Subject: Small electric hoist for our workshop crane range

We build jib and beam cranes for repair shops and small factories. Customers want a light electric chain hoist on a push trolley, worked from a hanging control. The heaviest load is 220 kg, so please design for the standard 250 kg class, to EN 14492-2. We would sell 2,000 a year.

The hook should travel at least 2.7 m. It should lift the full load at 6 m/min or more, and creep at 2.5 m/min or less for setting down. Slings end in rings up to 20 mm thick. Loose chain mustn't hang in the way.

Most of our beams have a lower flange 152 mm wide; others run from 90 to 220 mm. Flanges are up to 16 mm thick, some flat on top and some sloped by 8 degrees. The hoist passes between racks, so it may measure at most 500 mm across the beam. With the hook right up, its seat may be no more than 480 mm below the face that the wheels run on. Two people carry it up a ladder: 35 kg at most.

Supply is 400 V three-phase, 50 Hz, through leads that get swapped between sites. Keep the operator's hand control under 50 V. Busy users make 200 starts an hour and run it a third of the time, in dust and jets of water (IP55).

If the power fails, the load stays where it is. The hoist must pass the 125% load test, yet never pull more than 1.6 times its rating.

It should leave the works at 600 euros or less. The works turns, mills, grinds, cuts gears, bends sheet and tube, welds, paints and winds coils. Its suppliers cast, forge, press, sinter, extrude, mould plastics and rubber, and print small runs.

**Design reasoning**

**From the hook up to the beam**

250 kg is 2,450 N. I take one fall of chain. Two falls would halve the pull, but 2.7 m of lift would then need 5.4 m of chain to store, and a sheave in the hook block. A 4 x 12 chain to EN 818-7 has two legs of 12.6 mm² in each link: 2,450 / 25.1 = 98 N/mm², an eighth of the 800 N/mm² at which grade T breaks. A 3 mm chain would stand at 173 N/mm², a factor of 4.6, and I want at least 5.

A five-pocket chain wheel moves 2 x 12 x 5 = 120 mm a turn, so the pull acts at 19.1 mm and asks for 47 N m.

The trolley's gauge has to cover flanges from 90 to 220 mm. Two M20 bolts carry a central bracket, and loose 6 mm spacers set the side plates. With eleven inside each plate, the wheel flanges stand 160 mm apart, which leaves 4 mm a side on a 152 mm beam. At 220 mm it takes sixteen and one of 3 mm, and the more heavily loaded bolt, with 1,540 N in the middle of a 250 mm span, sees 96 N m, or 123 N/mm² of bending in C45, on top of 95 N/mm² of tension from the nuts' 30 kN. Spacers move in pairs, so the 6 mm ones change the gauge by 12 mm at a time; a 3 mm spacer at each end of both bolts halves the steps. Ears bent in from the 8 mm plates lie 6 mm above the running face and catch the beam if a wheel fails. The wheels' treads taper by 4.8 degrees, between the flat and the sloped beams.

**Fitting the drive under 480 and inside 500**

The motor lies flat, across the beam. From its flange to the end of its fan cover it is 194 mm long. Standing up, it would make the 134 mm housing at least 60 mm taller and put the hook's seat at 484 mm before any gears are counted; hanging down, it would meet the load.

For two speeds I weigh three ways. A creep motor on the same shaft must give the same torque, so it needs about the same 76 mm stack, plus 24 mm of winding, two 11 mm bearings and a 5 mm shield: 127 mm more, and the hoist would be 566 mm across. An inverter fits, but it is a dear unit in a 600 euro hoist. I choose two windings in one core, two poles and eight poles, which cost copper and one more contactor.

At the brief's 6 m/min the hook takes 245 W. A worm gear at about 65% would need 377 W and leave 130 W of heat in the box; two spur stages at about 92% need 266 W. The stages are 79:11 and 70:12, together 41.9:1. Pinions of 11 and 12 teeth would be undercut, so both have a profile shift of 0.4. At 2,740 and 680 rpm the hook makes 7.85 and 1.95 m/min. Gears, pinions and chain wheel are 16MnCr5, case-hardened; the two gear wheels start as forgings.

**Slipping without dropping**

The pull limit is a friction clutch between rotor and motor shaft, cheaper than a load cell with its electronics. The brake must then sit on the shaft, on the load's side of the clutch; on the rotor, a slipping clutch would let the load down past a closed brake.

The clutch has two linings with a mean radius of 13.5 mm. With 180 N and a friction of 0.35 it slips at 2 x 0.35 x 180 x 0.0135 = 1.7 N m, which through 41.9:1 at 92% is 66 N m at the chain wheel, or 1.4 times the load. The rotor turns on two bushes when it slips. One nut at the fan end sets the spring through the brake hub and the outer bearing.

The load puts 47 / 41.9 = 1.1 N m on the brake. Six springs of 28.6 N press a disc with a mean lining radius of 25 mm: 172 x 0.35 x 2 x 0.025 = 3.0 N m. Without current the springs close it. Six small springs cost more than one large one, but one broken spring still leaves 2.5 N m. Shims under three sleeves set the 0.3 mm gap and come out as the linings wear.

**One casting, and what hangs on it**

One housing carries everything. In iron it would be 2.7 times as heavy, some 5 kg more, and could take the hoist past the 35 kg limit. Its front room is wider behind the flange than at its mouth, so no solid core could be drawn out of it. It is therefore a gravity die casting in A356 round a sand core, which also keeps the tool affordable at 2,000 a year. The gear closure and end shield have no such undercut and are die cast in A380. The motor shell has one section over its 142 mm, with twenty cooling grooves, so it is extruded in 6063. The three covers are moulded, with drafted walls; those at the front and rear of the housing close on gaskets.

A moulded acetal guide keeps the links in the wheel, and a steel stripper lifts the slack strand out. Below them a hardened C45 plate with cross-shaped holes takes side pulls. The slack chain drops into a polypropylene container. At each end of the lift a disc on the chain raises a plunger, which opens that direction's limit switch.

Swapped leads can cross the phases. The motor would then run the wrong way, and each limit switch would guard the wrong end, so a phase relay blocks all the contactors. The pendant carries 24 V.

I buy the chain, bearings, seals, springs, contactors, relay, transformer, switches, plug and cable glands.

**Order of assembly**

The chain guide closes round wheel and stripper on the bench and goes up into the housing from below. The output shaft passes through the wheel. The pinion shaft and the output wheel go in together, in mesh, since neither passes the other. Motor shaft, clutch, rotor, stator, end shield, brake and fan follow from the front. Then come the gear closure, limit switches, controls, container collar, chain and hook. The clutch is set and the hoist load-tested before the covers go on. The trolley is built apart and joined by two pins.

**Check against the brief**

- Load: 250 kg; the 125% test is to be done.
- Hook travel: met, 3.0 m.
- Lifting speed: to be tested. The 7.85 m/min assumes little slip, as the rotor cage is cast in pure aluminium. A380 conducts worse, and I estimate 7.1 m/min with it.
- Creep speed: to be tested. It is about 1.95 m/min when lifting the full load, but in setting down the load drives the motor past its 750 rpm, which is 2.15 m/min. The full load coming down puts 47 / 41.9 x 0.92 = 1.03 N m on the motor. With the pure aluminium cage the slip is 70 rpm at the rated 1.4 N m, so 70 x 1.03 / 1.4 = 52 rpm here, and the speed is 802 / 41.9 x 0.12 = 2.30. A cage in A380 would double the slip and make it 2.44, too near the limit of 2.5 for an estimate. Pure aluminium gives less starting torque, so creep and the start under 125% are to be tested.
- 20 mm rings: met, the throat is at least 23 mm.
- Slack chain: met, it is stored in the container.
- Beams: met at 152 mm, with 4 mm a side; other widths are to be tested. With the 3 mm spacers the gauge changes by 6 mm at a time, which leaves at most 4 mm a side. With the trolley pushed right over, the far wheels then keep 10 mm of their treads on the beam. Steps of 12 mm would leave up to 7 mm a side at some widths and only about 4 mm of tread on, too little under a load. There are 20 mm between the running face and the spacers, for flanges of up to 16 mm.
- Across the beam: met, 439 mm.
- Hook's seat below the running face: met, 424 mm.
- Mass: not yet shown. The budget is 29 kg, of which the trolley has 7. Its pieces add up to nearer 10, so it may reach 32 kg. That is within 35, but the other 22 kg are a budget too, so all the pieces must be added up and the first hoist weighed before release.
- Supply and swapped leads: met, 400 V three-phase, and with crossed phases no contactor closes.
- Hand control: met, 24 V.
- 200 starts an hour, running a third of the time: to be tested. The fan sits on the motor shaft and gives little air at creep speed, so each winding has a thermal switch.
- IP55: to be tested.
- Power failure: met by calculation, 2.7 times the load's torque, and 2.2 times with a broken spring.
- Pull limit of 1.6: to be tested. Friction scatters, so each clutch is set under load. It is set to slip at 1.4, about midway between the 125% test and the limit, which takes 180 N at a friction of 0.35. Backed off against the end shield, the outer bearing still leaves the 25 N/mm spring squeezed by 6 mm, or 150 N, low enough for linings with a friction of up to 0.42. A 29 N/mm spring of the same length would leave 174 N, too much above 0.36. After 1.5 mm of wear the clutch still lifts 1.1 times the rated load but no longer 125%, so it needs a yearly check.
- EN 14492-2: to be assessed.
- 600 euros: not costed. The two-winding motor, friction clutch, gravity die and bought controls serve it.

design.py (build123d, millimetres) builds the pieces and their assembly, and ends with product, the parts list, where each made piece names the folder of its shop programs. Its other words: bodies: what moves as one, the first standing still; joins: how the copies of a body hold; joints: a tree, each at 0 in the pose drawn; after: joints that move first; stops: copies that meet at the end of a range; couples: gears, screws, belts and cables; followers: pushed along until they touch; springs: their two ends; cables: drawn only; order: each copy with the way it comes from, and how far; show: about six seconds of the product at work; stands: false if it is held, hung or bolted down; mounted: what a wall, door or bench holds; along: threaded on before the wire is fixed; in_place: wound, tied or threaded where it sits; carries: the load of its use; yearly: how many are made in a year; spec: the ratings, loads, sizes and flows of such a product; turn: leaves its place by turning; drives: what moves each axis; tools: tool points with their payload; harnesses: wires and cables with their ends, holds and runs, cut to length; fills: oil, gas, sand, potting or vacuum in a vessel, not drawn. Part 1 of 6:

FILE: design.py
"""Electric chain hoist on a push trolley: 250 kg, one fall, 3 m lift, 8 and 2 m/min, 400 V."""

import functools
import math

from build123d import *


# x runs along the beam from the load line, y along the motor (fan at -y); heights count from the motor's axis.
AXIS_Z = 500  # of the motor, above the pendant's foot
SIDES = (-1, 1)
UP, DOWN, LEFT, RIGHT, FORE, AFT = (0, 0, 1), (0, 0, -1), (-1, 0, 0), (1, 0, 0), (0, -1, 0), (0, 1, 0)
DRAFT, FORGE_DRAFT, STOCK, DIE_STOCK = 1, 7, 1.5, 0.6  # stock for machining, on castings and forgings and on pressure die castings
SHUT_OFF = 5  # the lean of faces on which the halves of a mould meet
PRESS, SHRINK, SEAT = 0.04, 0.09, 0.01  # a shaft over its hole: pressed, shrunk into aluminium, in a bearing (k5)
SLIDE = 0.04  # a shaft under its hole
ROOT, LUG_ROOT, DIE_ROOT = 2.5, 1.5, 0.6  # the radius in cast corners, at the suspension lugs, and in pressure die castings

# Trolley
TROLLEY_X = 11  # its middle
PLATE_L, PLATE_T, PLATE_Y = 169, 8, 88  # PLATE_Y: the inner faces
PLATE_TOP, PLATE_ARCH = 193, 110
EAR_Z, EAR_H, EAR_BEND, EAR_TIP = 152, 28, 6.5, 50
BOLT_PITCH, BOLT_Z, BOLT_D, BOLT_L, BOLT_HOLE, BOLT_THREAD, BOLT_CENTRE = 132, 107.5, 20, 324, 20.5, 28, 3.5
EYE_D, COLLAR_L, SPACER_T, THIN_SPACER_T, SPACER_EDGE, SPACERS_IN, SPACERS_OUT = 37, 18, 6, 3, 0.6, 11, 8
WHEELBASE, AXLE_Z, AXLE_SPIGOT = 90, 176, 20
FLANGE_D, TREAD_D, WHEEL_W, WHEEL_Y = 83, 60, 24.5, 86.5  # WHEEL_Y: the flange's back
WHEEL_BEARING_Y, WHEEL_BORE = 78, 29  # its face toward the plate, and the shoulder's bore
BRACKET_T, BRACKET_Z, BRACKET_ARCH = 8, (66.7, 89), 2.4  # its lower edge arches over the housing's crown
PIN_PITCH, PIN_Z, PIN_D, PIN_HEAD, PIN_FLAT = 94, 77.5, 10, (14, 2.5), 5.2
CLIP_GROOVE, PIN_END = (0.2, 0.9), 4.5  # of a pin, beyond what it holds
NAMEPLATE, NAMEPLATE_Z, NAMEPLATE_RIVETS, RIVET_HOLE = (49, 35), 168.5, (43, 29), (2, 5.5)
RIVET_HOLES = [(a * NAMEPLATE_RIVETS[0] / 2, -PLATE_T, NAMEPLATE_Z - BOLT_Z + b * NAMEPLATE_RIVETS[1] / 2) for a in SIDES for b in SIDES]

# Housing and covers
BODY_X, BODY_W, BODY_H, BODY_R, BODY_CROWN = 4.5, 237, 134, 8, (2, 10.5)
BODY_FRONT, BODY_REAR, BODY_WALL, FLANGE_BACK = -34, 122, 4, -28
CROSS_WALL, MOTOR_WAY, SWITCH_WAY, WAY_D = (12, 17), (106.5, 0), (-94, 10), 14  # with its two holes for wires
GUARD_X, GUARD_W, GUARD_Z, GUARD_BACK = -56, (23, 19), (-60, -75.5), -28.5  # a rib under the front edge, before the lower limit's plunger: width and height at root and tip
GUARD_NOTCH, GUARD_NOTCH_D = (GUARD_X, BODY_FRONT + 1, -71), 12  # seats the container's stop
HOUSING_EARTH = (-80, CROSS_WALL[0], 46)  # M4, on a spot that is masked from the paint
LUG_Y, LUG_TOP = (4.5, 19), 91
PIN_XS = [TROLLEY_X + s * PIN_PITCH / 2 for s in SIDES]
SPIGOT_L, SPIGOT_BORE, SPIGOT_PLAY = 4, 91, 0.1  # centres the motor shell, and is bored 3 clear of the winding
GEAR_ROOM_X, GEAR_ROOM_END, GEAR_ROOM_WALL = (-67, 91), 72, 8
CLOSURE_Y, CLOSURE_T, CLOSURE_BOSS_END, CLOSURE_INSET = 72.5, 3.5, 84, 5.5
FLOOR_SCREWS = [(48, -53.5), (9, -55)]  # the closure's two lowest; the output wheel leaves no room for a third
CLOSURE_SCREWS = [(-63, 51.5), (-6, 55), (56, 53), (87, 49.5), (88, 0), (87, -49.5), *FLOOR_SCREWS, (-63, -51.5), (-64, 22)]
CLOSURE_DOWELS = [(-35, 54), (88, -25)]
CLOSURE_RIB, CLOSURE_BOSS_D = (3.5, 6), 9  # width and height of the rib that runs round its rim from boss to boss
BOSS_RELIEF_Y, BOSS_RELIEF_W, BOSS_RELIEF_Z = (14, 53), 10, -54  # cores out the floor screws' bosses from below
BREATHER_AT, BREATHER_THREAD, PORT_SPOT = (20, 35, 65.5), 8, 18  # M10 x 1 in the crown: the chamber is filled here, and vents to the open air
DRAIN_AT, DRAIN_THREAD = (-6, 62, -65.6), 7.5  # M10 x 1, at the chamber's lowest place
POCKET_X, POCKET_W, POCKET_TOP, POCKET_MOUTH, POCKET_CORNER = (-73, 13), 24, 20, -62.5, 10.5  # for the chain guide
GATE_RECESS, GATE_RECESS_DEPTH = (26, 20), 0.8  # in the pocket's roof, over the scars of the guide's gates
ENTRY_SCREWS, ENTRY_T, ENTRY_CORNER, ENTRY_LEAD, ENTRY_SINK = (-79.5, 27), 6, 6.5, 1.5, 11.2  # the screws lie flush, out of the strikers' way
ENTRY_RELIEF_X, ENTRY_RELIEF_Y, ENTRY_RELIEF_Z = (14.5, 32), (4.5, 11.8), -50  # cores out the boss to each side of the inner screw
GASKET_T, COVER_WALL, LABEL_T = 1, 3, 0.5
COVER_ROOT, WELL_ROOT = 1.5, 0.6  # the radius in the covers' inside corners, and in their steps and screw wells
STRIPES, STRIPE_W, STRIPE_DEPTH = (-15, 0, 15), 5.5, 1.2  # grooves round both end covers
FRONT_X, FRONT_W, FRONT_H, FRONT_STEP, FRONT_END, FRONT_SEAT = -51.5, 123, 117, -48, -68, -62
FRONT_SCREWS = [(FRONT_X + a * 50.5, b * 48.5) for a in SIDES for b in SIDES]
CAPACITY_PLATE = (62, 32)
REAR_END, REAR_SEAT, REAR_NOTCH = 211, 148, (94, 40.5)
REAR_ROWS = [(BODY_REAR + GASKET_T, BODY_W, BODY_H), (167, 229, 130), (REAR_END, 218, 124)]  # y, width, height
REAR_SCREWS = [(BODY_X + a * 106, b * 48) for a in SIDES for b in SIDES]

# Motor, slip clutch and brake
MOTOR = (66.5, 0)
SHELL_W, SHELL_END, SHELL_CORE_D = 112, -176, 102
MOTOR_GASKET_T, GASKET_RECESS = 0.5, (116, 0.4)  # outside this recess the shell is clamped bare on housing and end shield, which earths it
SHELL_GROOVES, SHELL_GROOVE_W = (-32, -16, 0, 16, 32), 4.6
TIE_SQUARE, TIE_L, TIE_HOLE, FAN_SCREW_SQUARE = 92, 170, 7, 76
COWL_ROWS = [(SHELL_END, 118), (-202, 115), (-228, 107)]  # y, width
COWL_FACE, COWL_SEAT, COWL_WALL, POST_END = -225, -220.5, 2.5, -200
COWL_SLOTS, COWL_SLOT_W = [(33.3, 3.3, 20.7), (23.8, 3.3, 29), (14.6, 3.3, 36.5), (5.4, 25, 42.7)], 4.6  # height, from, to
MOTOR_PLATE = (43, 21)
STATOR_D, STATOR_BORE, STACK_Y, STACK_L, STATOR_SLOTS = 96, 56, -49, 76, 24
STATOR_SCREW_ANGLE, STATOR_SCREW_L, STATOR_SCREW_HOLE = 9, 10, (5.2, 2.5)  # a set screw in a rib of the shell keys the core, hot or cold
SLOT_ENDS = (29, 4.3, 0.3), (40.6, 7.2, 1.2)  # radius, width and corner of a slot's mouth and bottom
LINER_T, LINER_CUFF, SLOT_STRIP_T = 0.18, 2.5, 0.5  # the slots' insulation, and how far it stands out of the core
SLOT_WEDGE, SLOT_SEPARATOR = (SLOT_ENDS[0][0], 3.7), (35.4, 5.5)  # radius and width of the strips over and between the windings
LINER_FLAPS, LINER_FOLD, LINER_LAP = (29.5, 29.7), 0.5, 3  # its edges are folded over the coils under the wedge: how far from the axis, the folds' radius, and their overlap
FAST_COILS, SLOW_COILS, COIL_NECK = (72.4, 85, 26), (59.4, 71.2, 12), 3  # bore, outside and length of each winding's overhang
THERMAL_SWITCH, THERMAL_ANGLES = (6, 12, 4), (195, 220)  # one is laced onto the overhang of each winding
ROTOR_D, ROTOR_BORE, ROTOR_BARS, END_RING = 55.4, 24, 22, (37, 54, 10)
BAR_ENDS = (19, 2.2, 0.9), (27.4, 4.3, 1.8)  # radius, width and corner of a bar's foot and head; the bridge over it is ground down to 0.3
ROTOR_SKEW = 360 / STATOR_SLOTS
CLUTCH_D, CLUTCH_L, CLUTCH_LINING_T = 36, 14, 2
CLUTCH_TAKE_UP, CLUTCH_NECK = 4, (30, 3)  # how far its nut can be run on, 2 for wear and 2 for setting; each disc's neck clears the outer bearing's seat
SLEEVE_RIM, BUSH_D = 5, 17  # the rotor's steel faces, on which the linings bear, and its bushes
SLEEVE_Y, SLEEVE_L = STACK_Y + SLEEVE_RIM, STACK_L + 2 * SLEEVE_RIM
CLUTCH_Y, CLUTCH_END = SLEEVE_Y + CLUTCH_LINING_T + CLUTCH_L, SLEEVE_Y - SLEEVE_L - CLUTCH_LINING_T - CLUTCH_L  # the backs of its two discs
CLUTCH_SPRING = (23, 3, 26, 4)  # outside, wire, length at 175 N, and coils; it is set to about 180 N, and still holds the rated load after 1.5 of wear
SUPPORT_RING = (21, 15, 1.5)  # DIN 988, at each end of the clutch
SHIELD_BEARING_Y = CLUTCH_END - SUPPORT_RING[2]
SHIELD_T, BRAKE_Y = 5, -166  # BRAKE_Y: the floor of the end shield
BRAKE_D, BRAKE_CIRCLE, BRAKE_GAP, BRAKE_HEX = 80, 71, 0.3, 22
BRAKE_SPRINGS, BRAKE_SPRING_POCKET = 6, 6  # 172 N and 3 N m together; with one broken, 2.5 N m against the load's 1.1
BRAKE_SHIM, BRAKE_SHIMS = (8, 4, 0.2), 4  # under each sleeve; they set the air gap, and are taken out as the linings wear
FRICTION_T, BRAKE_DISC_D, BRAKE_DISC_T, BRAKE_LINING_T, ARMATURE_T = 2.5, 60, 3, 1.5, 5
BRAKE_DISC_Y = BRAKE_Y - FRICTION_T - BRAKE_LINING_T
ARMATURE_Y = BRAKE_DISC_Y - BRAKE_DISC_T - BRAKE_LINING_T
YOKE_Y, YOKE_L, YOKE_DEPTH, COIL_ROOM = ARMATURE_Y - ARMATURE_T - BRAKE_GAP, 19, 15, (44, 63)
BRAKE_SPRING = (5.7, 0.9, YOKE_DEPTH + BRAKE_GAP, 11, 0.2)  # its coils lie closer than the wire is thick, so that broken halves can't wind into each other
BOBBIN_ROOT, BOBBIN_FLAT = 0.5, 0.6  # the radius under its flanges, and the flat that keeps its gate's scar off the yoke
BOBBIN_WALL, BOBBIN_PLAY, BOBBIN_SUNK, COIL_D, COIL_WRAP_T = 1.1, 0.2, 0.8, 61, 0.3  # the potting covers the bobbin up to the pole faces
YOKE_BORE, BRAKE_SEAL, BRAKE_SEAL_Z = 26, (20, 30), 6  # a lip seal in the yoke runs on the hub
DUST_RING, DUST_RING_WALL, DUST_RING_GRIP = (-176, -186), 2, 0.6  # its ends; it is stretched on the yoke and pressed into the end shield's dish
LEADS_ANGLE, LEADS_RADIUS, LEADS_HOLE = 153, 52.5, 6  # the brake's leads are pushed straight through end shield, a channel of the shell and housing
OUTLET_HOLE, OUTLET_LOBE, YOKE_OUTLET_ANGLE = 4, 13, 45  # for their grommet; the way round the yoke lets it come off the shaft
CLUTCH_NUT_Y, FAN_Y, FAN_L, FAN_D, FAN_BLADES, FAN_BLADE = -199, -208, 11, 88, 9, (27, 1.8)
MOTOR_BEARING_Y, MOTOR_SEAL_Y = 24, 38

# Gears, 41.9 : 1
FIRST_MODULE, FIRST_TEETH, FIRST_Y = 1, (11, 79), (60, 70)
SECOND_MODULE, SECOND_TEETH, SECOND_Y = 1.25, (12, 70), (39, 55)
SHIFT, BACKLASH = 0.4, 0.08  # the wheels have the pinions' profile shift, negative
FIRST_SPAN, SECOND_SPAN = FIRST_MODULE * sum(FIRST_TEETH) / 2, SECOND_MODULE * sum(SECOND_TEETH) / 2
OUTPUT = (-19.1, -10)
GEAR_SPAN = math.dist(OUTPUT, MOTOR)
LAY_ANGLE = math.asin((MOTOR[1] - OUTPUT[1]) / GEAR_SPAN) + math.acos((SECOND_SPAN**2 + GEAR_SPAN**2 - FIRST_SPAN**2) / (2 * SECOND_SPAN * GEAR_SPAN))
LAY = (OUTPUT[0] + SECOND_SPAN * math.cos(LAY_ANGLE), OUTPUT[1] + SECOND_SPAN * math.sin(LAY_ANGLE))  # the pinion shaft
LAY_BEARING_Y, LAY_SHOULDER = 28, 57
NOSE_BEARING_Y, OUTPUT_SEAL_Y, OUTPUT_BEARING_Y = -21.5, 13.5, 21
NOSE_CAP = (28, 4)  # shuts the nose bearing's seat, between chain pocket and switch room
SPLINE_MODULE, SPLINE_TEETH, SPLINE_ANGLE, SPLINE_BORE, SPLINE_END = 0.7, 24, 25, 15.8, 3
PINION_START, SEAL_TRACK_END, RUN_OUT, CENTRE_HOLE = FIRST_Y[0] - 0.5, MOTOR_SEAL_Y + 8, SPLINE_END + 10.5, 2.5

# Load chain to EN 818-7, and what it runs through
WIRE, PITCH, LINK_W, POCKETS = 4, 12, 13.4, 5
LINK_INSIDE, LINK_OUTSIDE = 4.8, 13.6  # the least and the greatest width that the standard allows
CHAIN_WHEEL_D, CHAIN_WHEEL_W, CHAIN_GROOVE = 44, 22, (23.6, WIRE + 0.8)  # diameter and width of the groove
POCKET_STRAIGHT, POCKET_FILLET = 7.2, WIRE / 2  # between the centres of a pocket's round ends
POCKET_FLANK = [(5.95, 0, POCKET_FILLET), (7.25, 2.25, WIRE), (12.2, 5.1, 0)]  # from those centres, over the floor, and radius: it cradles the link, then opens to let it swing out
FALL_LINKS = 26
CHUTE = (20, 32, 32, 30, 15)  # lean of each link on the way to the container
SLACK_X = -62.5
STRIPPER_PINS = [(OUTPUT[0], -40), (OUTPUT[0], -54)]
LIFT = 3000

# Limit switches
PLUNGERS, PLUNGER_Y, PLUNGER_D = (-14.5, -58), -20, 4  # upper and lower limit
PLUNGER_PAD, PLUNGER_TOP, PLUNGER_STROKE, PLUNGER_FOOT = -67, -48.6, 1.5, 4.5  # the foot stops on the pad; it is screwed along its plunger until that is 0.4 past the switch's click, and locked
FOOT_D, FOOT_HUB, FOOT_RECESS, FOOT_SETTING = 16, (5.8, 2), (9, 3.3), 0.7  # diameter and length of its hub and of the lock nut's recess, and how far it can be set each way
PLUNGER_THREAD, PLUNGER_SLOT = 3, (0.5, 1)  # M3, with a slot by which a screwdriver holds it
PLUNGER_POCKET, PLUNGER_BUSH, PLUNGER_LIP = (8.2, 4), (6, 8), (4.2, 1.5)  # diameter and length of the spring's pocket, the bush, and the hole above the O-ring
PLUNGER_CORD, PLUNGER_GLAND = 1.2, 2.5  # the O-ring, and the length of its room between bush and lip
PLUNGER_BUSH_Z = PLUNGER_PAD + PLUNGER_POCKET[1]
PLUNGER_LIP_Z = PLUNGER_BUSH_Z + PLUNGER_BUSH[1] + PLUNGER_GLAND
PLUNGER_FLOOR = PLUNGER_LIP_Z + PLUNGER_LIP[1]
PLUNGER_SPRING_L = PLUNGER_STROKE + PLUNGER_POCKET[1]
SWITCH_Y, SWITCH_Z, SWITCH_OFFSET, SWITCH_PITCH, SWITCH_T = -16.8, -39.1, 2.5, 9.5, 6.4
SWITCH_SCREWS = [(x - SWITCH_OFFSET + s * SWITCH_PITCH / 2, SWITCH_Z) for x in PLUNGERS for s in SIDES]

# Hook, block and buffer
BLOCK_TOP, BLOCK_D, BLOCK_H, BLOCK_FLOOR = -314, 42, 61, 5
BLOCK_BOLT_Y, BLOCK_BOLT_Z, BLOCK_SEAT, BLOCK_SEAM, BLOCK_RECESS = 15, -344.5, 6.5, 1, (29, 3)  # the recess seats the buffer spring
BLOCK_PLAY, BLOCK_PEG_L = 0.6, 7  # the last link's seat and peg stay as cast, and take any link within the standard
THRUST_Z, THRUST_H, HOOK_NUT_H = BLOCK_TOP - BLOCK_H + BLOCK_FLOOR, 9, 11  # bearing 51101
BOWL_Z, HOOK_TURN = -443, -24
HOOK_ROWS = [  # outer edge, inner edge and thickness, about the middle of the 40 bowl
    ((-11.6, 63), (11.6, 63), 23.2), ((-12, 52), (11, 49), 20), ((-15, 41), (6, 35), 17), ((-23, 33), (-1.5, 23.5), 17),
    ((-34, 25.5), (-11, 15), 18), ((-42, 13), (-18, 8), 19), ((-44, -2), (-20, -1), 19), ((-40, -20), (-18, -9), 19),
    ((-29, -34.5), (-12.5, -15.5), 19), ((-14, -41.5), (-6, -19), 19), ((1, -42.5), (0.5, -20), 18), ((16, -37.5), (8, -18.5), 17),
    ((28, -26.5), (14.5, -14), 15), ((33.5, -13), (19, -7), 13), ((35.5, -1), (21.5, 2.5), 11), ((38.5, 8), (27, 10.5), 10),
    ((40.5, 13.5), (32, 17), 8.5), ((40.5, 17.5), (34.5, 20), 6), ((39, 20), (37.5, 20.5), 1.5)]
LATCH_PIVOT, LATCH_LEAN, LATCH_OPENS, LATCH_BOSS, LATCH_T = (11, 42), 19, 66, 12, 1.2
STRIKER_TOP, STRIKER_D, STRIKER_H, STRIKER_SEAT = -257, 41, 12, 7
BUFFER_D, BUFFER_WIRE, BUFFER_COILS, BUFFER_FLAT = 27.5, 2, 6, 0.75  # the buffers stand free until their striker meets a limit plunger
BUFFER_L = STRIKER_TOP - STRIKER_SEAT - BLOCK_TOP + BLOCK_RECESS[1]
SLACK_BUFFER_L, SLACK_BUFFER_COILS = 25, 3  # at the chain's other end
HEADROOM = PLUNGER_PAD - PLUNGER_FOOT - STRIKER_TOP  # left to the top of the lift

# Chain container
BIN_Y, BIN_W, BIN_EDGE, BIN_DRAFT = 27, 146, 10, 0.6
BIN_WALL, HOOD_WALL, BIN_LAP, BIN_LIP_H, BIN_PLAY = 4, 3, 2, 18, 0.1  # the collar laps over a lip of the container
BIN_SEAM, BIN_STEP = -126.5, (-93, -121)
BIN_SIDE = [(-171.4, -90, 12), (-31.7, -90, 12), (-32.4, -150, 100), (-53, -257.5, 45), (-169.2, -295.5, 25)]  # x, z, radius
HOOD_SIDE = [(-171.3, -150, 12), (-31.7, -150, 12), (-32.9, -38, 12), (-170.6, -92, 16)]
HOOD_TOP, HOOD_RIM = -67.5, -74
BIN_FLUTES, BIN_FLUTE_W, BIN_FLUTE_DEPTH = [BIN_Y + k * 50 for k in (-1, 0, 1)], 11, 0.7
HOOD_POCKETS, HOOD_POCKET_DEPTH = [((-158, -147), (-105.5, -70)), ((-106, -95), (-106.5, -94)), ((-54, -43), (-100, -70))], 1.4
BIN_SUMP, BIN_DRAIN_D = (-144, -286), 5  # its lowest place, with two drain holes
BIN_PANEL = [(-146, BIN_SEAM + 10, 0), (-57, BIN_SEAM + 10, 0), (-57, -150, 80), (-73.5, -236.5, 24), (-145, -262, 9)]
BIN_RIBS, BIN_BEAD = (-145, -115, -86, -58), (2, 1.2)  # width and height of the ribs, and of the bead round the panel
BIN_SCREWS, BIN_END_SCREW_Z, BIN_SPOT = [(-152, -117.5), (-100, -117.5), (-49, -112)], -117, 0.1
RIVET_NUT_HEAD = 0.6
BIN_PIN, BIN_PIN_D, BIN_PIN_HOLE, BIN_LUG, BIN_PIN_SEAT = (-96, -77), 8, 8.3, (51, 60), 65  # lugs and seats: to each side of BIN_Y
BIN_STOP, BIN_STOP_WASHER = (10, 3.2, 6.7), (9, 3.2, 0.8)  # outside, bore and length; the container's weight tips its collar up against this stop
BIN_LEDGE_W, BIN_LEDGE_Y = 12, -35.5  # the collar's ledge under the stop

# Supply plug and controls
PORT_X, PORT_Y, PORT_Z, PORT_T, PORT_GASKET_T = (7, 99), (82, 120), -79, 4, 0.5
PORT_RIM, PORT_END = 5, 8  # of the frame, along its sides and at its ends
PORT_SCREWS = [(x - a * PORT_RIM, y - b * PORT_RIM) for a, x in zip(SIDES, PORT_X) for b, y in zip(SIDES, PORT_Y)]
PLUG_AT, PLUG_W, SOCKET_H, PLUG_H = (77, 101, PORT_Z - 2 * PORT_T), 26, 30, 53
LEVER_PIVOT, LEVER_CATCH = (2, -19.5), (0, -34)
LEAD_D, LEAD_END = 8, -224
RELIEF_AT, RELIEF_W, RELIEF_T, RELIEF_DROP, RELIEF_EYE = (45, 101, PORT_Z - 2 * PORT_T), 16, 1.5, 18, 7
STRAP_W, STRAP_T, STRAP_BEND = 10, 5, 70
STRAP_SWEEP, STRAP_HUB, STRAP_GRIP = 85, (12, 5.2), 0.4  # its hub is squeezed by that much between the stirrup's legs
GLAND_AT, GLAND_LEAN = (119, 92, -59), 40
GLAND_WAY = (math.sin(math.radians(GLAND_LEAN)), 0, -math.cos(math.radians(GLAND_LEAN)))
ANCHOR_AT, ANCHOR_SPOT, ANCHOR_EYE, ANCHOR_L = (120.5, 88, 47), 14, (12, 5.3, 3), 32  # the pendant cable's strain member is screwed to the housing here
ANCHOR_SPACER = (10, 5.3, 4)  # lets it drop straight past the housing's crowned side
HANK_AT, HANK_D, HANK_TURNS, HANK_PITCH = (189.4, -16), 122, 6, 11.5  # the cable's 2.5 m stay coiled and taped to the housing until the hoist is hung
STANDOFFS, STANDOFF_L = [(-40, 42), (76, 36), (76, -36), (-40, -42)], 35
CHASSIS_Y, CHASSIS, CHASSIS_T = CLOSURE_BOSS_END + STANDOFF_L, (216, 98), 2
RAIL_Y, RAIL_L, RAIL_H, RAIL_SCREWS = CHASSIS_Y + CHASSIS_T, 210, 7.5, (-30, 100)
CONTACTOR, RELAY, RAIL_STOP = (45, 58, 73, 5), (17.5, 58, 73, 3), (6, 44, 26, 0)  # width, height, depth, and clamps a side
INTERLOCK, INTERLOCK_PITCH, INTERLOCK_PEG = (30, 16, 5), 15, (4, 3)  # clipped across the fronts of the up and down contactors
ROW = {"left stop": RAIL_STOP, "main": CONTACTOR, "relay": RELAY, "up": CONTACTOR, "down": CONTACTOR, "speed": CONTACTOR, "right stop": RAIL_STOP}  # along the rail
SHELF_X, SHELF_Z, SHELF_L, SHELF_RELIEF, SHELF_CORNER = (-10, 66), 36, 30, 2, 3  # two tabs of the chassis plate carry the terminal strips
STRIP_Y, STRIP_W, STRIP_H, STRIP_PITCH = RAIL_Y + 15, 16, 7, 8
STRIPS = {"supply": (34, -1, 8), "motor": (42, 1, 5)}  # x, lower or upper shelf, poles
GROMMETS, GROMMET_HOLE = [(-22.5, s * 38) for s in SIDES], 16
TIE_BRIDGES, TIE_SLOT, TIE_SLOT_PITCH = [(-62, s * 40) for s in SIDES], (6, 2.2), 7  # two slots for each cable tie
SHELF_EARTHS, EARTH_WASHER = [(SHELF_X[0] + 6, RAIL_Y + y, -SHELF_Z) for y in (10, 23)], (8, 4.3, 0.5)  # for the supply's earth, and the bond to the housing
TRANSFORMER_X, TRANSFORMER_FEET, TRANSFORMER_H, TAGS_AT, TAG_PITCH = -74, 58, 36, (-10, 12), 8
BOARD_X, BOARD_Z, BOARD_Y, BOARD_T, BOARD_NOTCH = (-101, -1), (-34, 41), -32, 1.6, (-87, -24, 32)  # the 400 V wires come through the notch
BOARD_POSTS = [(-93, 36), (-19, 36), (-93, -20), (-45, -20)]
FUSE_PEGS, FUSE_PEG_HOLE = [*[(-82.5 + 15 * k, 8.75) for k in range(4)], (-73.75, -17.5)], 2.7  # under the middle of each fuse holder

# Pendant, in its own frame: y up the button panel, z out of it
PENDANT = Location((166, -48, AXIS_Z - 449.4), (63, 0, 0))
PENDANT_PLAN = [(19, -42, 10), (25, -2, 90), (25, 102, 80), (24, 134, 50), (14, 190, 0)]  # half width, y and radius, where case and back meet
PENDANT_FRONT = [(-50, -12, 0), (-39, 3, 18), (-5, 4.5, 20), (11, 11, 20), (100, 11, 40), (131, 24.5, 10), (152, 22.5, 20), (200, 9, 0)]  # y, z and radius
PENDANT_REAR = [(-50, -31.5, 0), (-8, -37, 80), (108, -41, 30), (200, -7, 0)]
PENDANT_WALL, PENDANT_RIM, PENDANT_DRAFT, PENDANT_EDGE, PANEL_W, WELL_WALL = 2.5, 4.1, 3.5, 5.5, 32, 1.8
PENDANT_SPLIT, PENDANT_LAP = -26, 55  # where case and back meet, and how far the form of each reaches past it
CAP_SEAM, CAP_GASKET_T = Plane((0, 133.5, 24), x_dir=RIGHT, z_dir=(0, 64, -23.5)), 1
SEAL_GROOVE, SEAL_DEPTH, SEAL_BEAD = (1.35, 2.7), 1.85, 0.5  # a cord of 1.5 between case and back: its groove's edges from the outside
PENDANT_SCREW_X, PILLAR_D, PILLAR_HOLE = 14, 5.4, 2.4
PENDANT_SCREWS = [(s * PENDANT_SCREW_X, y) for y in (103, 54, -4) for s in SIDES]
BUTTONS, STOP_Y, BUTTON_HOLE, BUTTON_TRAVEL, PENDANT_PLATE = (49, 23), 100, 16.2, 4, (24, 14)
BOOT = Location((0, 176, -3.5), (-72, 0, 0))  # z up the cable
BOOT_D, BOOT_L, BOOT_HOLE, CORD_D = 19, 79, 15, 10.5
BOOT_BORE, BOOT_SPIGOT, BAND_WIRE, BAND_BITE = CORD_D - 0.3, BOOT_HOLE + 0.5, 1.8, 0.4  # the wire band squeezes the boot onto the cable
ROPE_PIN, ROPE_D, ROPE_SLEEVE, CLAMP_Z, EAR_X = (158, 17), 2.5, 4.5, 42, (6.5, 9.5)
CAP_TOP, CAP_SCALLOP, ROPE_ROOM, PRY_NOTCH = 179, 11, 5.5, (11, 4, 1.2)  # the notch's width, length and depth
TONGUE_T, CAP_FOAM_T = 2, 1.5  # of the cap, and of its gasket before it is squeezed
CAP_SCREW_AT, CAP_SCREW, CAP_SCREW_HOLES = (0, 150.3, 16), (3.5, 19), (2.9, 3.8, 7.4)  # under the rope's pin; pilot, clearance and head
CAP_POST_D, CAP_POST_TOP, CAP_POST_PLAY = 7, CAP_SCREW_AT[1] - PENDANT_WALL, 0.2  # the case's post, onto which that screw draws the cap


def across(y):
    """The plane square to the motor's axis, drawn on as x and z; it extrudes toward the fan."""
    return Plane.XZ.offset(-y)


def fore(centre, y, turn=0):
    """Places a piece with its z toward the fan."""
    return Location((centre[0], y, AXIS_Z + centre[1]), (90, 0, turn))


def aft(centre, y, turn=0):
    """Places a piece with its z toward the rear cover."""
    return Location((centre[0], y, AXIS_Z + centre[1]), (-90, 0, turn))


def at(x=0, y=0, z=0, way=UP):
    """Places a piece with its z along way."""
    return Plane((x, y, AXIS_Z + z), x_dir=AFT if way[0] else RIGHT, z_dir=way).location


def spot(place, *point):
    return [round(v, 3) for v in (place * Pos(*point)).position] if point else [round(v, 3) for v in place.position]


def heading(place, way=UP):
    return [round(v, 5) for v in (place * Pos(*way)).position - place.position]


def polar(radius, angle, centre=(0, 0)):
    return centre[0] + radius * math.cos(math.radians(angle)), centre[1] + radius * math.sin(math.radians(angle))


def square(side, centre=(0, 0)):
    return [(centre[0] + a * side / 2, centre[1] + b * side / 2) for a in SIDES for b in SIDES]


def on(y, centres):
    return [(x, y, z) for x, z in centres]


def level(z, centres):
    return [(x, y, z) for x, y in centres]


def lean(depth, angle=DRAFT):
    return abs(depth) * math.tan(math.radians(angle))


def outline(corners):
    """A polygon of (u, v) or (u, v, corner radius)."""
    points = [c[:2] for c in corners]
    if sum(a[0] * b[1] - b[0] * a[1] for a, b in zip(points, points[1:] + points[:1])) < 0:
        points.reverse()
    with BuildSketch() as flat:
        Polygon(*points, align=None)
        for u, v, *radius in corners:
            if radius and radius[0]:
                fillet(flat.vertices().sort_by_distance((u, v, 0))[0], radius[0])
    return flat.sketch


def window(u, v, radius=0):
    """A rectangle between two u and two v."""
    return outline([(u[0], v[0], radius), (u[1], v[0], radius), (u[1], v[1], radius), (u[0], v[1], radius)])


def slot(length, width):
    with BuildSketch() as flat:
        SlotOverall(length, width)
    return flat.sketch


def barrel(width, height, crown, radius, x=0):
    """A rectangle with crowned sides and round corners."""
    a, b = width / 2 - crown[0], height / 2 - crown[1]
    with BuildSketch() as flat:
        with BuildLine():
            ThreePointArc((x + a, -b), (x + width / 2, 0), (x + a, b))
            ThreePointArc((x + a, b), (x, height / 2), (x - a, b))
            ThreePointArc((x - a, b), (x - width / 2, 0), (x - a, -b))
            ThreePointArc((x - a, -b), (x, -height / 2), (x + a, -b))
        make_face()
        fillet(flat.vertices(), radius)
    return flat.sketch


def boss(places, way, d, length, draft=0, mode=Mode.ADD):
    """Round bosses, d across where they start; with draft they widen along way."""
    foot = (Align.CENTER, Align.CENTER, Align.MIN)
    with Locations(*[Plane(place, z_dir=way) for place in places]):
        if draft:
            Cone(d / 2, d / 2 + lean(length, draft), length, align=foot, mode=mode)
        else:
            Cylinder(d / 2, length, align=foot, mode=mode)


def drill(places, way, d, depth, draft=0):
    boss(places, way, d, depth, -draft, Mode.SUBTRACT)


def block(x, y, z, mode=Mode.ADD):
    with Locations((sum(x) / 2, sum(y) / 2, sum(z) / 2)):
        Box(abs(x[1] - x[0]), abs(y[1] - y[0]), abs(z[1] - z[0]), mode=mode)


def turn(*profile, mode=Mode.ADD):
    """Revolves a profile of (diameter, z) or (diameter, z, corner radius) about z."""
    revolve(Plane.XZ * outline([(d / 2, *rest) for d, *rest in profile]), Axis.Z, mode=mode)


def shaft(start, *steps, bore=0, edge=0.5, mouth=0, reliefs=(), leads=()):
    """Turns steps of (diameter, end), with both ends chamfered; the shoulders at reliefs get an undercut DIN 509 E, those at leads a lead-in."""
    (first, _), (last, end) = steps[0], steps[-1]
    profile = [(bore, start + mouth), (bore + 2 * mouth, start), (first - 2 * edge, start), (first, start + edge)]
    for (before, z), (after, _) in zip(steps, steps[1:]):
        small, large, way = min(before, after), max(before, after), 1 if after > before else -1
        root = [(small, z - 2 * way), (small - 0.4, z - 1.2 * way), (small - 0.4, z, 0.4)] if z in reliefs else [(small, z)]
        rim = [(large - 0.8, z), (large, z + 1.1 * way)] if z in leads else [(large, z)]
        profile += (root + rim)[::way]
    profile += [(last, end - edge), (last - 2 * edge, end), (bore + 2 * mouth, end), (bore, end - mouth)]
    turn(*dict.fromkeys(profile))


def centre_holes(start, end, depth=CENTRE_HOLE):
    for z, way in ((start, 1), (end, -1)):
        turn((0, z), (2 * lean(depth, 30), z), (0, z + way * depth), mode=Mode.SUBTRACT)


def ring(outside, bore, length, edge=0, mouth=0):
    with BuildPart() as part:
        shaft(0, (outside, length), bore=bore, edge=edge, mouth=mouth)
    return part.part


def tapered(plane, sketch, length, angle=DRAFT, edge=0):
    """A sketch drawn out with draft, against the plane's normal if length is negative; edge rounds the far end."""
    solids = []
    for face in sketch.faces():
        with BuildPart() as part:
            extrude(face, amount=abs(length), dir=UP)
            draft(part.faces() - part.faces().filter_by(Plane.XY), Plane.XY, angle)
            if edge:
                fillet(part.edges().group_by(Axis.Z)[-1], edge)
        solids.append(part.solid() if length > 0 else part.solid().mirror(Plane.XY))
    return plane.location * Part(solids)


def well(places, way, d, depth, draft):
    """Cores out round wells, d across at the mouth, with a radius at the floor."""
    add([tapered(Plane(place, z_dir=way), Face(Wire.make_circle(d / 2)), depth, draft, WELL_ROOT) for place in places], mode=Mode.SUBTRACT)


def lobed(sketch, centres, d, radius):
    """A room's outline, less round bosses that blend into its wall."""
    with BuildSketch() as flat:
        add(sketch)
        with Locations(*centres):
            Circle(d / 2, mode=Mode.SUBTRACT)
        add(flat.faces().sort_by(SortBy.AREA)[-1], mode=Mode.REPLACE)
        fillet([v for v in flat.vertices() if sketch.wire().distance_to(v) < 1e-4 and any(abs(math.dist((v.X, v.Y), c) - d / 2) < 1e-4 for c in centres)], radius)
    return flat.sketch


def spun(centre, *profile):
    """A profile of (diameter, y), turned about an axis along the motor's."""
    with BuildPart() as part:
        turn(*profile)
    return Location((centre[0], 0, centre[1]), (-90, 0, 0)) * part.part


def bent_wire(path, d):
    sweep(Plane(path @ 0, z_dir=path % 0) * Face(Wire.make_circle(d / 2)), path, is_frenet=len(path.edges()) == 1)


KEYS = {10: (3, 1.8, 1.4), 12: (4, 2.5, 1.8), 15: (5, 3, 2.3), 20: (6, 3.5, 2.8)}  # DIN 6885 by shaft: width, depth in shaft and hub


def key_seat(d, middle, length):
    width, depth, _ = KEYS[d]
    extrude(Plane((d / 2 - depth, 0, middle), x_dir=UP, z_dir=RIGHT) * slot(length, width), amount=depth + 1, mode=Mode.SUBTRACT)


def keyway(d, z):
    width, _, depth = KEYS[d]
    block((0, d / 2 + depth), (-width / 2 - 0.01, width / 2 + 0.01), z, Mode.SUBTRACT)


def tip_diameter(module, teeth, shift):
    return module * (teeth + 2 + 2 * shift)


def tooth_gap(module, teeth, shift, angle, backlash):
    """One gap of an involute gear, on +x."""
    pitch, pressure = module * teeth / 2, math.radians(angle)
    base, root, tip = pitch * math.cos(pressure), pitch - module * (1.25 - shift), tip_diameter(module, teeth, shift) / 2 + 0.15
    involute = lambda a: math.tan(a) - a
    half = (math.pi / 2 + 2 * shift * math.tan(pressure) - backlash / module) / teeth + involute(pressure)
    gap = lambda r: 180 / teeth - math.degrees(half - involute(math.acos(min(base / r, 1))))
    radii = [max(base, root) + (tip - max(base, root)) * (k / 4) ** 1.5 for k in range(5)]
    with BuildSketch() as one:
        with BuildLine():
            for s in SIDES:
                Spline(*[polar(r, s * gap(r)) for r in radii])
                if root < base:
                    Line(polar(root, s * gap(root)), polar(base, s * gap(base)))
            for r in (root, tip):
                ThreePointArc(polar(r, -gap(r)), (r, 0), polar(r, gap(r)))
        make_face()
    return one.face()


def hob(module, teeth, shift, z, angle=20, backlash=BACKLASH):
    """Cuts the teeth; one of them stands on +x."""
    gap = tooth_gap(module, teeth, shift, angle, backlash)
    gaps = Sketch([gap.rotate(Axis.Z, (k + 0.5) * 360 / teeth) for k in range(teeth)])
    extrude(Plane.XY.offset(z[0]) * gaps, amount=z[1] - z[0], dir=UP, mode=Mode.SUBTRACT)


def meshed(wheel, pinion, teeth, wheel_turn):
    """The turn at which a pinion meshes with its wheel, both placed by aft()."""
    line = math.degrees(math.atan2(wheel[1] - pinion[1], pinion[0] - wheel[0]))
    return (line + 180 + (180 + (line - wheel_turn) * teeth[1]) / teeth[0]) % (360 / teeth[0])


def spline_section():
    """The broached hole that takes the output shaft's spline."""
    with BuildSketch() as flat:
        Circle(tip_diameter(SPLINE_MODULE, SPLINE_TEETH, 0) / 2 + 0.08)
        gap = tooth_gap(SPLINE_MODULE, SPLINE_TEETH, 0, SPLINE_ANGLE, -SLIDE)
        with PolarLocations(0, SPLINE_TEETH, 180 / SPLINE_TEETH):
            add(gap, mode=Mode.SUBTRACT)
        Circle(SPLINE_BORE / 2)
    return flat.sketch


def label(size, rivets=None):
    with BuildPart() as part:
        with BuildSketch():
            RectangleRounded(*size, 1)
            if rivets:
                with GridLocations(*rivets, 2, 2):
                    Circle(1.1, mode=Mode.SUBTRACT)
        extrude(amount=LABEL_T)
    return part.part


# ---------------------------------------------------------------- Trolley


def make_side_plate():
    """Its inner face lies on y = 0, the bolts on z = 0; the ears are bumpers, and catch the beam if a wheel fails."""
    half, top, arch, eye = PLATE_L / 2, PLATE_TOP - BOLT_Z, PLATE_ARCH - BOLT_Z, EYE_D / 2
    edge = [(half, top, 7), (half, -eye, eye - 0.5), (55, -eye, 14), (44, arch, 8)]
    with BuildPart() as part:
        extrude(across(0) * outline(edge + [(-x, z, r) for x, z, r in reversed(edge)]), amount=PLATE_T)
        reach, outer = PLATE_Y - EAR_TIP, EAR_BEND + PLATE_T
        ear = [(half - 1, -PLATE_T, 0), (half + outer, -PLATE_T, outer), (half + outer, reach, 0), (half + EAR_BEND, reach, 0), (half + EAR_BEND, 0, EAR_BEND), (half - 1, 0, 0)]
        for s in SIDES:
            extrude(Plane.XY.offset(EAR_Z - BOLT_Z) * outline([(s * x, y, r) for x, y, r in ear]), amount=EAR_H)
        drill([(s * BOLT_PITCH / 2, 0, 0) for s in SIDES], FORE, BOLT_HOLE, PLATE_T)
        drill([(s * WHEELBASE / 2, 0, AXLE_Z - BOLT_Z) for s in SIDES], FORE, AXLE_SPIGOT, PLATE_T)
        drill(RIVET_HOLES, AFT, *RIVET_HOLE)
    return part.part


def make_plate_collar():
    return ring(EYE_D - 2, BOLT_HOLE, COLLAR_L, 0.5)


def make_axle():
    """Welded flush into the side plate, whose inner face is z = 0; seat for bearing 6202, groove DIN 471."""
    seat = PLATE_Y - WHEEL_BEARING_Y
    with BuildPart() as part:
        shaft(-PLATE_T, (AXLE_SPIGOT - 0.1, 0), (25, seat - 1), (20, seat), (15, seat + 11), (14.3, seat + 12.1), (15, seat + 14), edge=0.8)
    return part.part


def make_trolley_wheel():
    """The flange's back lies on z = 0; seat for bearing 6202, groove DIN 472."""
    seat, bore = WHEEL_Y - WHEEL_BEARING_Y, 35 - SEAT
    with BuildPart() as part:
        turn((WHEEL_BORE, 0), (FLANGE_D, 0, 0.8), (FLANGE_D, 2.5, 1), (TREAD_D, 6.5, 1.5), (TREAD_D - 3, WHEEL_W, 1.5), (bore + 1, WHEEL_W), (bore, WHEEL_W - 0.5),
             (bore, seat + 12.6), (37, seat + 12.6), (37, seat + 11), (bore, seat + 11), (bore, seat), (WHEEL_BORE, seat))
    return part.part


def make_load_bolt():
    """M20 at both ends."""
    with BuildPart() as part:
        shaft(-BOLT_L / 2, (BOLT_D, BOLT_L / 2), edge=2)
        centre_holes(-BOLT_L / 2, BOLT_L / 2, BOLT_CENTRE)
    return part.part


def make_spacer():
    return ring(EYE_D, BOLT_HOLE, SPACER_T, SPACER_EDGE)


def make_thin_spacer():
    """One at each end of both load bolts halves the steps of the gauge."""
    return ring(EYE_D, BOLT_HOLE, THIN_SPACER_T, SPACER_EDGE)


def make_bracket():
    low, high = (z - BOLT_Z for z in BRACKET_Z)
    edge = [(58, low, 10), (BOLT_PITCH / 2 + 13.5, -12, 0), (BOLT_PITCH / 2 - 16, 8, 0), (33, high, 12)]
    with BuildPart() as part:
        with BuildSketch():
            add(outline(edge + [(-x, z, r) for x, z, r in reversed(edge)] + [(-PIN_PITCH / 2, low, 50), (0, low + BRACKET_ARCH, 400), (PIN_PITCH / 2, low, 50)]))
            with GridLocations(BOLT_PITCH, 0, 2, 1):
                Circle(EYE_D / 2)
                Circle(BOLT_HOLE / 2, mode=Mode.SUBTRACT)
            with Locations(*[(s * PIN_PITCH / 2, PIN_Z - BOLT_Z) for s in SIDES]):
                Circle(PIN_D / 2 + 0.1, mode=Mode.SUBTRACT)
        extrude(amount=BRACKET_T)
    return part.part


def make_suspension_pin():
    """With a groove for its spring clip."""
    (head, thick), grip, shank = PIN_HEAD, 2 * LUG_Y[1], PIN_D - 0.1
    with BuildPart() as part:
        shaft(-thick, (head, 0), (shank, grip + CLIP_GROOVE[0]), (PIN_D - 2, grip + CLIP_GROOVE[1]), (shank, grip + PIN_END), edge=0.7)
        block((-head, head), (-head, -PIN_FLAT), (-thick, 0), Mode.SUBTRACT)  # the flat lies on a ledge of the housing
    return part.part


def make_trolley_nameplate():
    return label(NAMEPLATE, NAMEPLATE_RIVETS)


# ---------------------------------------------------------------- Housing and covers


def body_section(inset=0, width=BODY_W, height=BODY_H):
    return barrel(width - 2 * inset, height - 2 * inset, BODY_CROWN, max(BODY_R - inset, 2.5), BODY_X)


def gear_section(inset, grow, corner=3):
    """The housing's section between the ends of the gear chamber."""
    with BuildSketch() as flat:
        add(body_section(inset))
        add(window((GEAR_ROOM_X[0] - grow, GEAR_ROOM_X[1] + grow), (-BODY_H, BODY_H)), mode=Mode.INTERSECT)
        fillet(flat.vertices(), corner)
    return flat.sketch


def front_section(inset=0):
    return barrel(FRONT_W - 2 * inset, FRONT_H - 2 * inset, (1, 1.5), 10 - inset, FRONT_X)


CAST_FRONT, CAST_REAR, BOX_FRONT = BODY_FRONT - STOCK, BODY_REAR + STOCK, -POCKET_W / 2 - BODY_WALL
OUTPUT_BOSS, LAY_BOSS, MOTOR_BOSS, NOSE_BOSS = OUTPUT_BEARING_Y + 16.5, LAY_BEARING_Y + 8, MOTOR_SEAL_Y + 10, NOSE_BEARING_Y - 1 - NOSE_CAP[1]  # their ends
TIE_RODS, LEADS_WAY = square(TIE_SQUARE, MOTOR), polar(LEADS_RADIUS, LEADS_ANGLE, MOTOR)
GLAND_IN, GLAND_BOSS, GLAND_THREAD, GLAND_HOLE = tuple(-v for v in GLAND_WAY), 25, 12, 26
LEAD_IN = 0.8
# Seats H7 and the passages behind them, each from its mouth inward: centre, diameter, from, to
SEATS = {
    "output bearing": (OUTPUT, 42, OUTPUT_BOSS, OUTPUT_BEARING_Y), "output seal": (OUTPUT, 35, OUTPUT_BEARING_Y, OUTPUT_SEAL_Y),
    "nose bearing": (OUTPUT, 28, NOSE_BOSS, -POCKET_W / 2), "lay bearing": (LAY, 28, LAY_BOSS, LAY_BEARING_Y),  # the nose bearing floats
    "motor bearing": (MOTOR, 35, CROSS_WALL[0], MOTOR_BEARING_Y + 11), "motor seal": (MOTOR, 26, MOTOR_SEAL_Y, MOTOR_SEAL_Y + 7)}
PASSAGES = {
    "output shaft": (OUTPUT, 29, OUTPUT_SEAL_Y, POCKET_W / 2), "motor circlip": (MOTOR, 29, MOTOR_BEARING_Y + 11, MOTOR_SEAL_Y),
    "motor shaft": (MOTOR, 20, MOTOR_SEAL_Y + 7, MOTOR_BOSS), "winding": (MOTOR, SPIGOT_BORE, BODY_FRONT - SPIGOT_L, FLANGE_BACK)}
GROOVES = {"output": (OUTPUT, 44.5, OUTPUT_BEARING_Y + 13.85, OUTPUT_BEARING_Y + 12), "motor": (MOTOR, 37, MOTOR_BEARING_Y - 1.6, MOTOR_BEARING_Y)}  # DIN 472
# Tapped holes: mouths, way, thread, depth
TAPPED = {
    "front": (on(BODY_FRONT, FRONT_SCREWS + TIE_RODS), AFT, 5, 18), "board": (on(BOARD_Y, BOARD_POSTS), AFT, 3, 9),
    "switches": (on(SWITCH_Y, SWITCH_SCREWS), AFT, 2, 1 - SWITCH_Y - POCKET_W / 2), "rear": (on(BODY_REAR, REAR_SCREWS), FORE, 5, 15),
    "closure": (on(GEAR_ROOM_END, CLOSURE_SCREWS), FORE, 5, 15), "entry": ([(x, 0, POCKET_MOUTH) for x in ENTRY_SCREWS], UP, 5, 13),
    "port": (level(PORT_Z, PORT_SCREWS), UP, 4, 11), "earth": ([HOUSING_EARTH], AFT, 4, CROSS_WALL[1] - CROSS_WALL[0]), "anchor": ([ANCHOR_AT], LEFT, 5, 12),
    "stop": ([GUARD_NOTCH], AFT, 3, GUARD_BACK - GUARD_NOTCH[1])}
PLUNGER_MOUTHS = [(x, PLUNGER_Y, PLUNGER_PAD) for x in PLUNGERS]
DOWEL_HOLE, PLUNGER_SEAT, PLUNGER_SPOT = (5, 12), (14, 6), 16.5


def chain_pocket(inset=0):
    return window((POCKET_X[0] + inset, POCKET_X[1] - inset), (inset - POCKET_W / 2, POCKET_W / 2 - inset), POCKET_CORNER - inset)

def entry_recess():
    return window((ENTRY_SCREWS[0] - 7, ENTRY_SCREWS[1] + 7), (-POCKET_W / 2, POCKET_W / 2), ENTRY_CORNER)


def lug(profile, y, root, tip, edge):
    """A profile that fills y at the height of its root, and thins toward its tip."""
    with BuildPart() as part:
        extrude(across(max(y) + 2) * profile, amount=abs(y[1] - y[0]) + 4)
        slope = lean(2 * (tip - root))
        wedge = [(min(y) - slope, 3 * root - 2 * tip), (max(y) + slope, 3 * root - 2 * tip), (max(y) - slope, 2 * tip - root), (min(y) + slope, 2 * tip - root)]
        extrude(Plane.YZ * outline(wedge), amount=BODY_W, both=True, mode=Mode.INTERSECT)
        flanks = part.faces().sort_by(Axis.Y)
        fillet([e for e in flanks[0].edges() + flanks[-1].edges() if abs(e.center().Z) > abs(root)], edge)
    return part.part


@functools.cache
def housing_outside():
    """What the two halves of the die form; they part at the height of the motor's axis."""
    pin, (x, z) = PIN_PITCH / 2, BIN_PIN
    ear = [(pin + 19, 60, 0), (pin + 12, LUG_TOP, 9), (pin - 12, LUG_TOP, 9), (pin - 20, 70.5, 5)]
    ears = outline([(TROLLEY_X + u, v, r) for u, v, r in ear] + [(TROLLEY_X - u, v, r) for u, v, r in reversed(ear)])
    hanger = outline([(x - 11.5, -55), (x + 13, -55), (x + 10, z - 9, 8), (x - 9, z - 9, 8)])
    flank = [(GUARD_W[0] / 2, GUARD_Z[0], 0), (GUARD_W[1] / 2, GUARD_Z[1], 1.5)]
    guard = outline([(GUARD_X + u, v, r) for u, v, r in flank] + [(GUARD_X - u, v, r) for u, v, r in reversed(flank)])
    with BuildPart() as part:
        extrude(across(CAST_REAR) * body_section(), amount=CAST_REAR - CAST_FRONT)
        for s in SIDES:
            add(lug(ears, [s * y for y in LUG_Y], BODY_H / 2, LUG_TOP, 1.5))
            fillet(part.edges(Select.NEW), LUG_ROOT)
            add(lug(hanger, [BIN_Y + s * y for y in BIN_LUG], -60, z, 1))
        for x in PIN_XS:  # a ledge keeps each pin from turning
            add(tapered(Plane.XY.offset(61), window((x - 7, x + 7), (LUG_Y[1] - 4, LUG_Y[1] + 3), 1.5), PIN_Z - PIN_FLAT - 0.5 - 61, 2))
        pads = [(window((ENTRY_SCREWS[0] - 9, 0), (BOX_FRONT, -BOX_FRONT), 8), POCKET_MOUTH), (window((PORT_X[0] - 0.4, PORT_X[1] + 0.4), (PORT_Y[0] - 0.4, PORT_Y[1] + 0.4), 3.4), PORT_Z)]
        for pad, face in pads:
            add(tapered(Plane.XY.offset(-56), pad, face - STOCK + 56))
        boss([(x, PLUNGER_Y, PLUNGER_PAD - 1) for x in PLUNGERS], UP, 16, 6, 10)
        add(lug(guard, (CAST_FRONT - 2, GUARD_BACK), GUARD_Z[0] - 2, GUARD_Z[1], 0.8))
        split(bisect_by=across(CAST_FRONT), keep=Keep.BOTTOM)  # the rib is faced with the front flange
        boss([Vector(GLAND_AT) + GLAND_WAY], GLAND_IN, GLAND_BOSS, 17, 3)
        add(spun(MOTOR, (0, BODY_FRONT), (STATOR_D + 2 * STOCK + 1, BODY_FRONT), (STATOR_D + 2 * STOCK, CAST_FRONT - SPIGOT_L), (0, CAST_FRONT - SPIGOT_L)))
    return part.part


def web(start, end, width, y, length):
    """A rib that stands on a face square to the motor's axis."""
    with BuildSketch() as flat:
        SlotCenterPoint(((start[0] + end[0]) / 2, (start[1] + end[1]) / 2), end, width)
    return tapered(across(y), flat.sketch, length, 1.5 * DRAFT, 1)


def pillar(centre, d, foot, end, flare=ROOT):
    """A drafted boss along y, flared at its foot."""
    way, root = math.copysign(1, end - foot), d + 2 * lean(end - foot, 1.5 * DRAFT)
    return spun(centre, (0, end), (d, end, 0.8), (root, foot + way * flare / 2, flare), (root + flare + 2, foot - way), (0, foot - way))


@functools.cache
def housing_rear_room():
    """Control room, wiring bays and gear chamber, which one slide forms."""
    floor, ledge = CROSS_WALL[1], GEAR_ROOM_END + STOCK
    bosses = [(x + math.copysign(1, x), z + math.copysign(0.5, z)) for x, z in REAR_SCREWS]
    walls = (GEAR_ROOM_X[0] - BODY_WALL, GEAR_ROOM_X[1] + BODY_WALL)
    flank = lambda x, s: [(x + s * 6, floor - 1), (x + s * 6, floor), (x + s * lean(ledge - floor), floor, ROOT), (x, ledge)]
    with BuildPart() as chamber:
        add(tapered(across(ledge), lobed(gear_section(GEAR_ROOM_WALL, 0), CLOSURE_SCREWS + CLOSURE_DOWELS, 11, 3), ledge - floor, edge=1.8))
        for centre, d, end in ((OUTPUT, 52, OUTPUT_BOSS), (LAY, 36, LAY_BOSS), (MOTOR, 43, MOTOR_SEAL_Y + 1)):
            add(pillar(centre, d, floor, end), mode=Mode.SUBTRACT)
        add(pillar(MOTOR, 33, MOTOR_SEAL_Y + 1, MOTOR_BOSS), mode=Mode.SUBTRACT)
        ribs = ((OUTPUT, LAY, 5, 15), (LAY, MOTOR, 5, 15), (MOTOR, (walls[1], 0), 24, 20), (OUTPUT, (PIN_XS[0], 62), 5, 15),
                (OUTPUT, (OUTPUT[0], -62), 5, 15), (OUTPUT, (walls[0], OUTPUT[1]), 5, 15), (MOTOR, (PIN_XS[1], 62), 5, 15))
        add([web(start, end, width, floor - 1, -height) for start, end, width, height in ribs], mode=Mode.SUBTRACT)
    with BuildPart() as part:
        add(tapered(across(CAST_REAR), lobed(body_section(BODY_WALL), bosses, 14, 5), CAST_REAR - floor, edge=ROOT))
        extrude(outline(flank(walls[0], -1) + flank(walls[1], 1)[::-1]), amount=BODY_H, both=True, mode=Mode.SUBTRACT)
        add(chamber.part)
        add(spun(OUTPUT, (0, OUTPUT_BOSS), (40, OUTPUT_BOSS), (39, OUTPUT_BEARING_Y + 1, 1), (33, OUTPUT_BEARING_Y + 1), (32.5, OUTPUT_SEAL_Y + 1, 1), (27, OUTPUT_SEAL_Y + 1), (26, 0), (0, 0)))
        add(spun(LAY, (0, LAY_BOSS), (26, LAY_BOSS), (25.5, LAY_BEARING_Y + 1, 1), (22, LAY_BEARING_Y + 1), (21, floor, ROOT), (0, floor)))
    return part.part
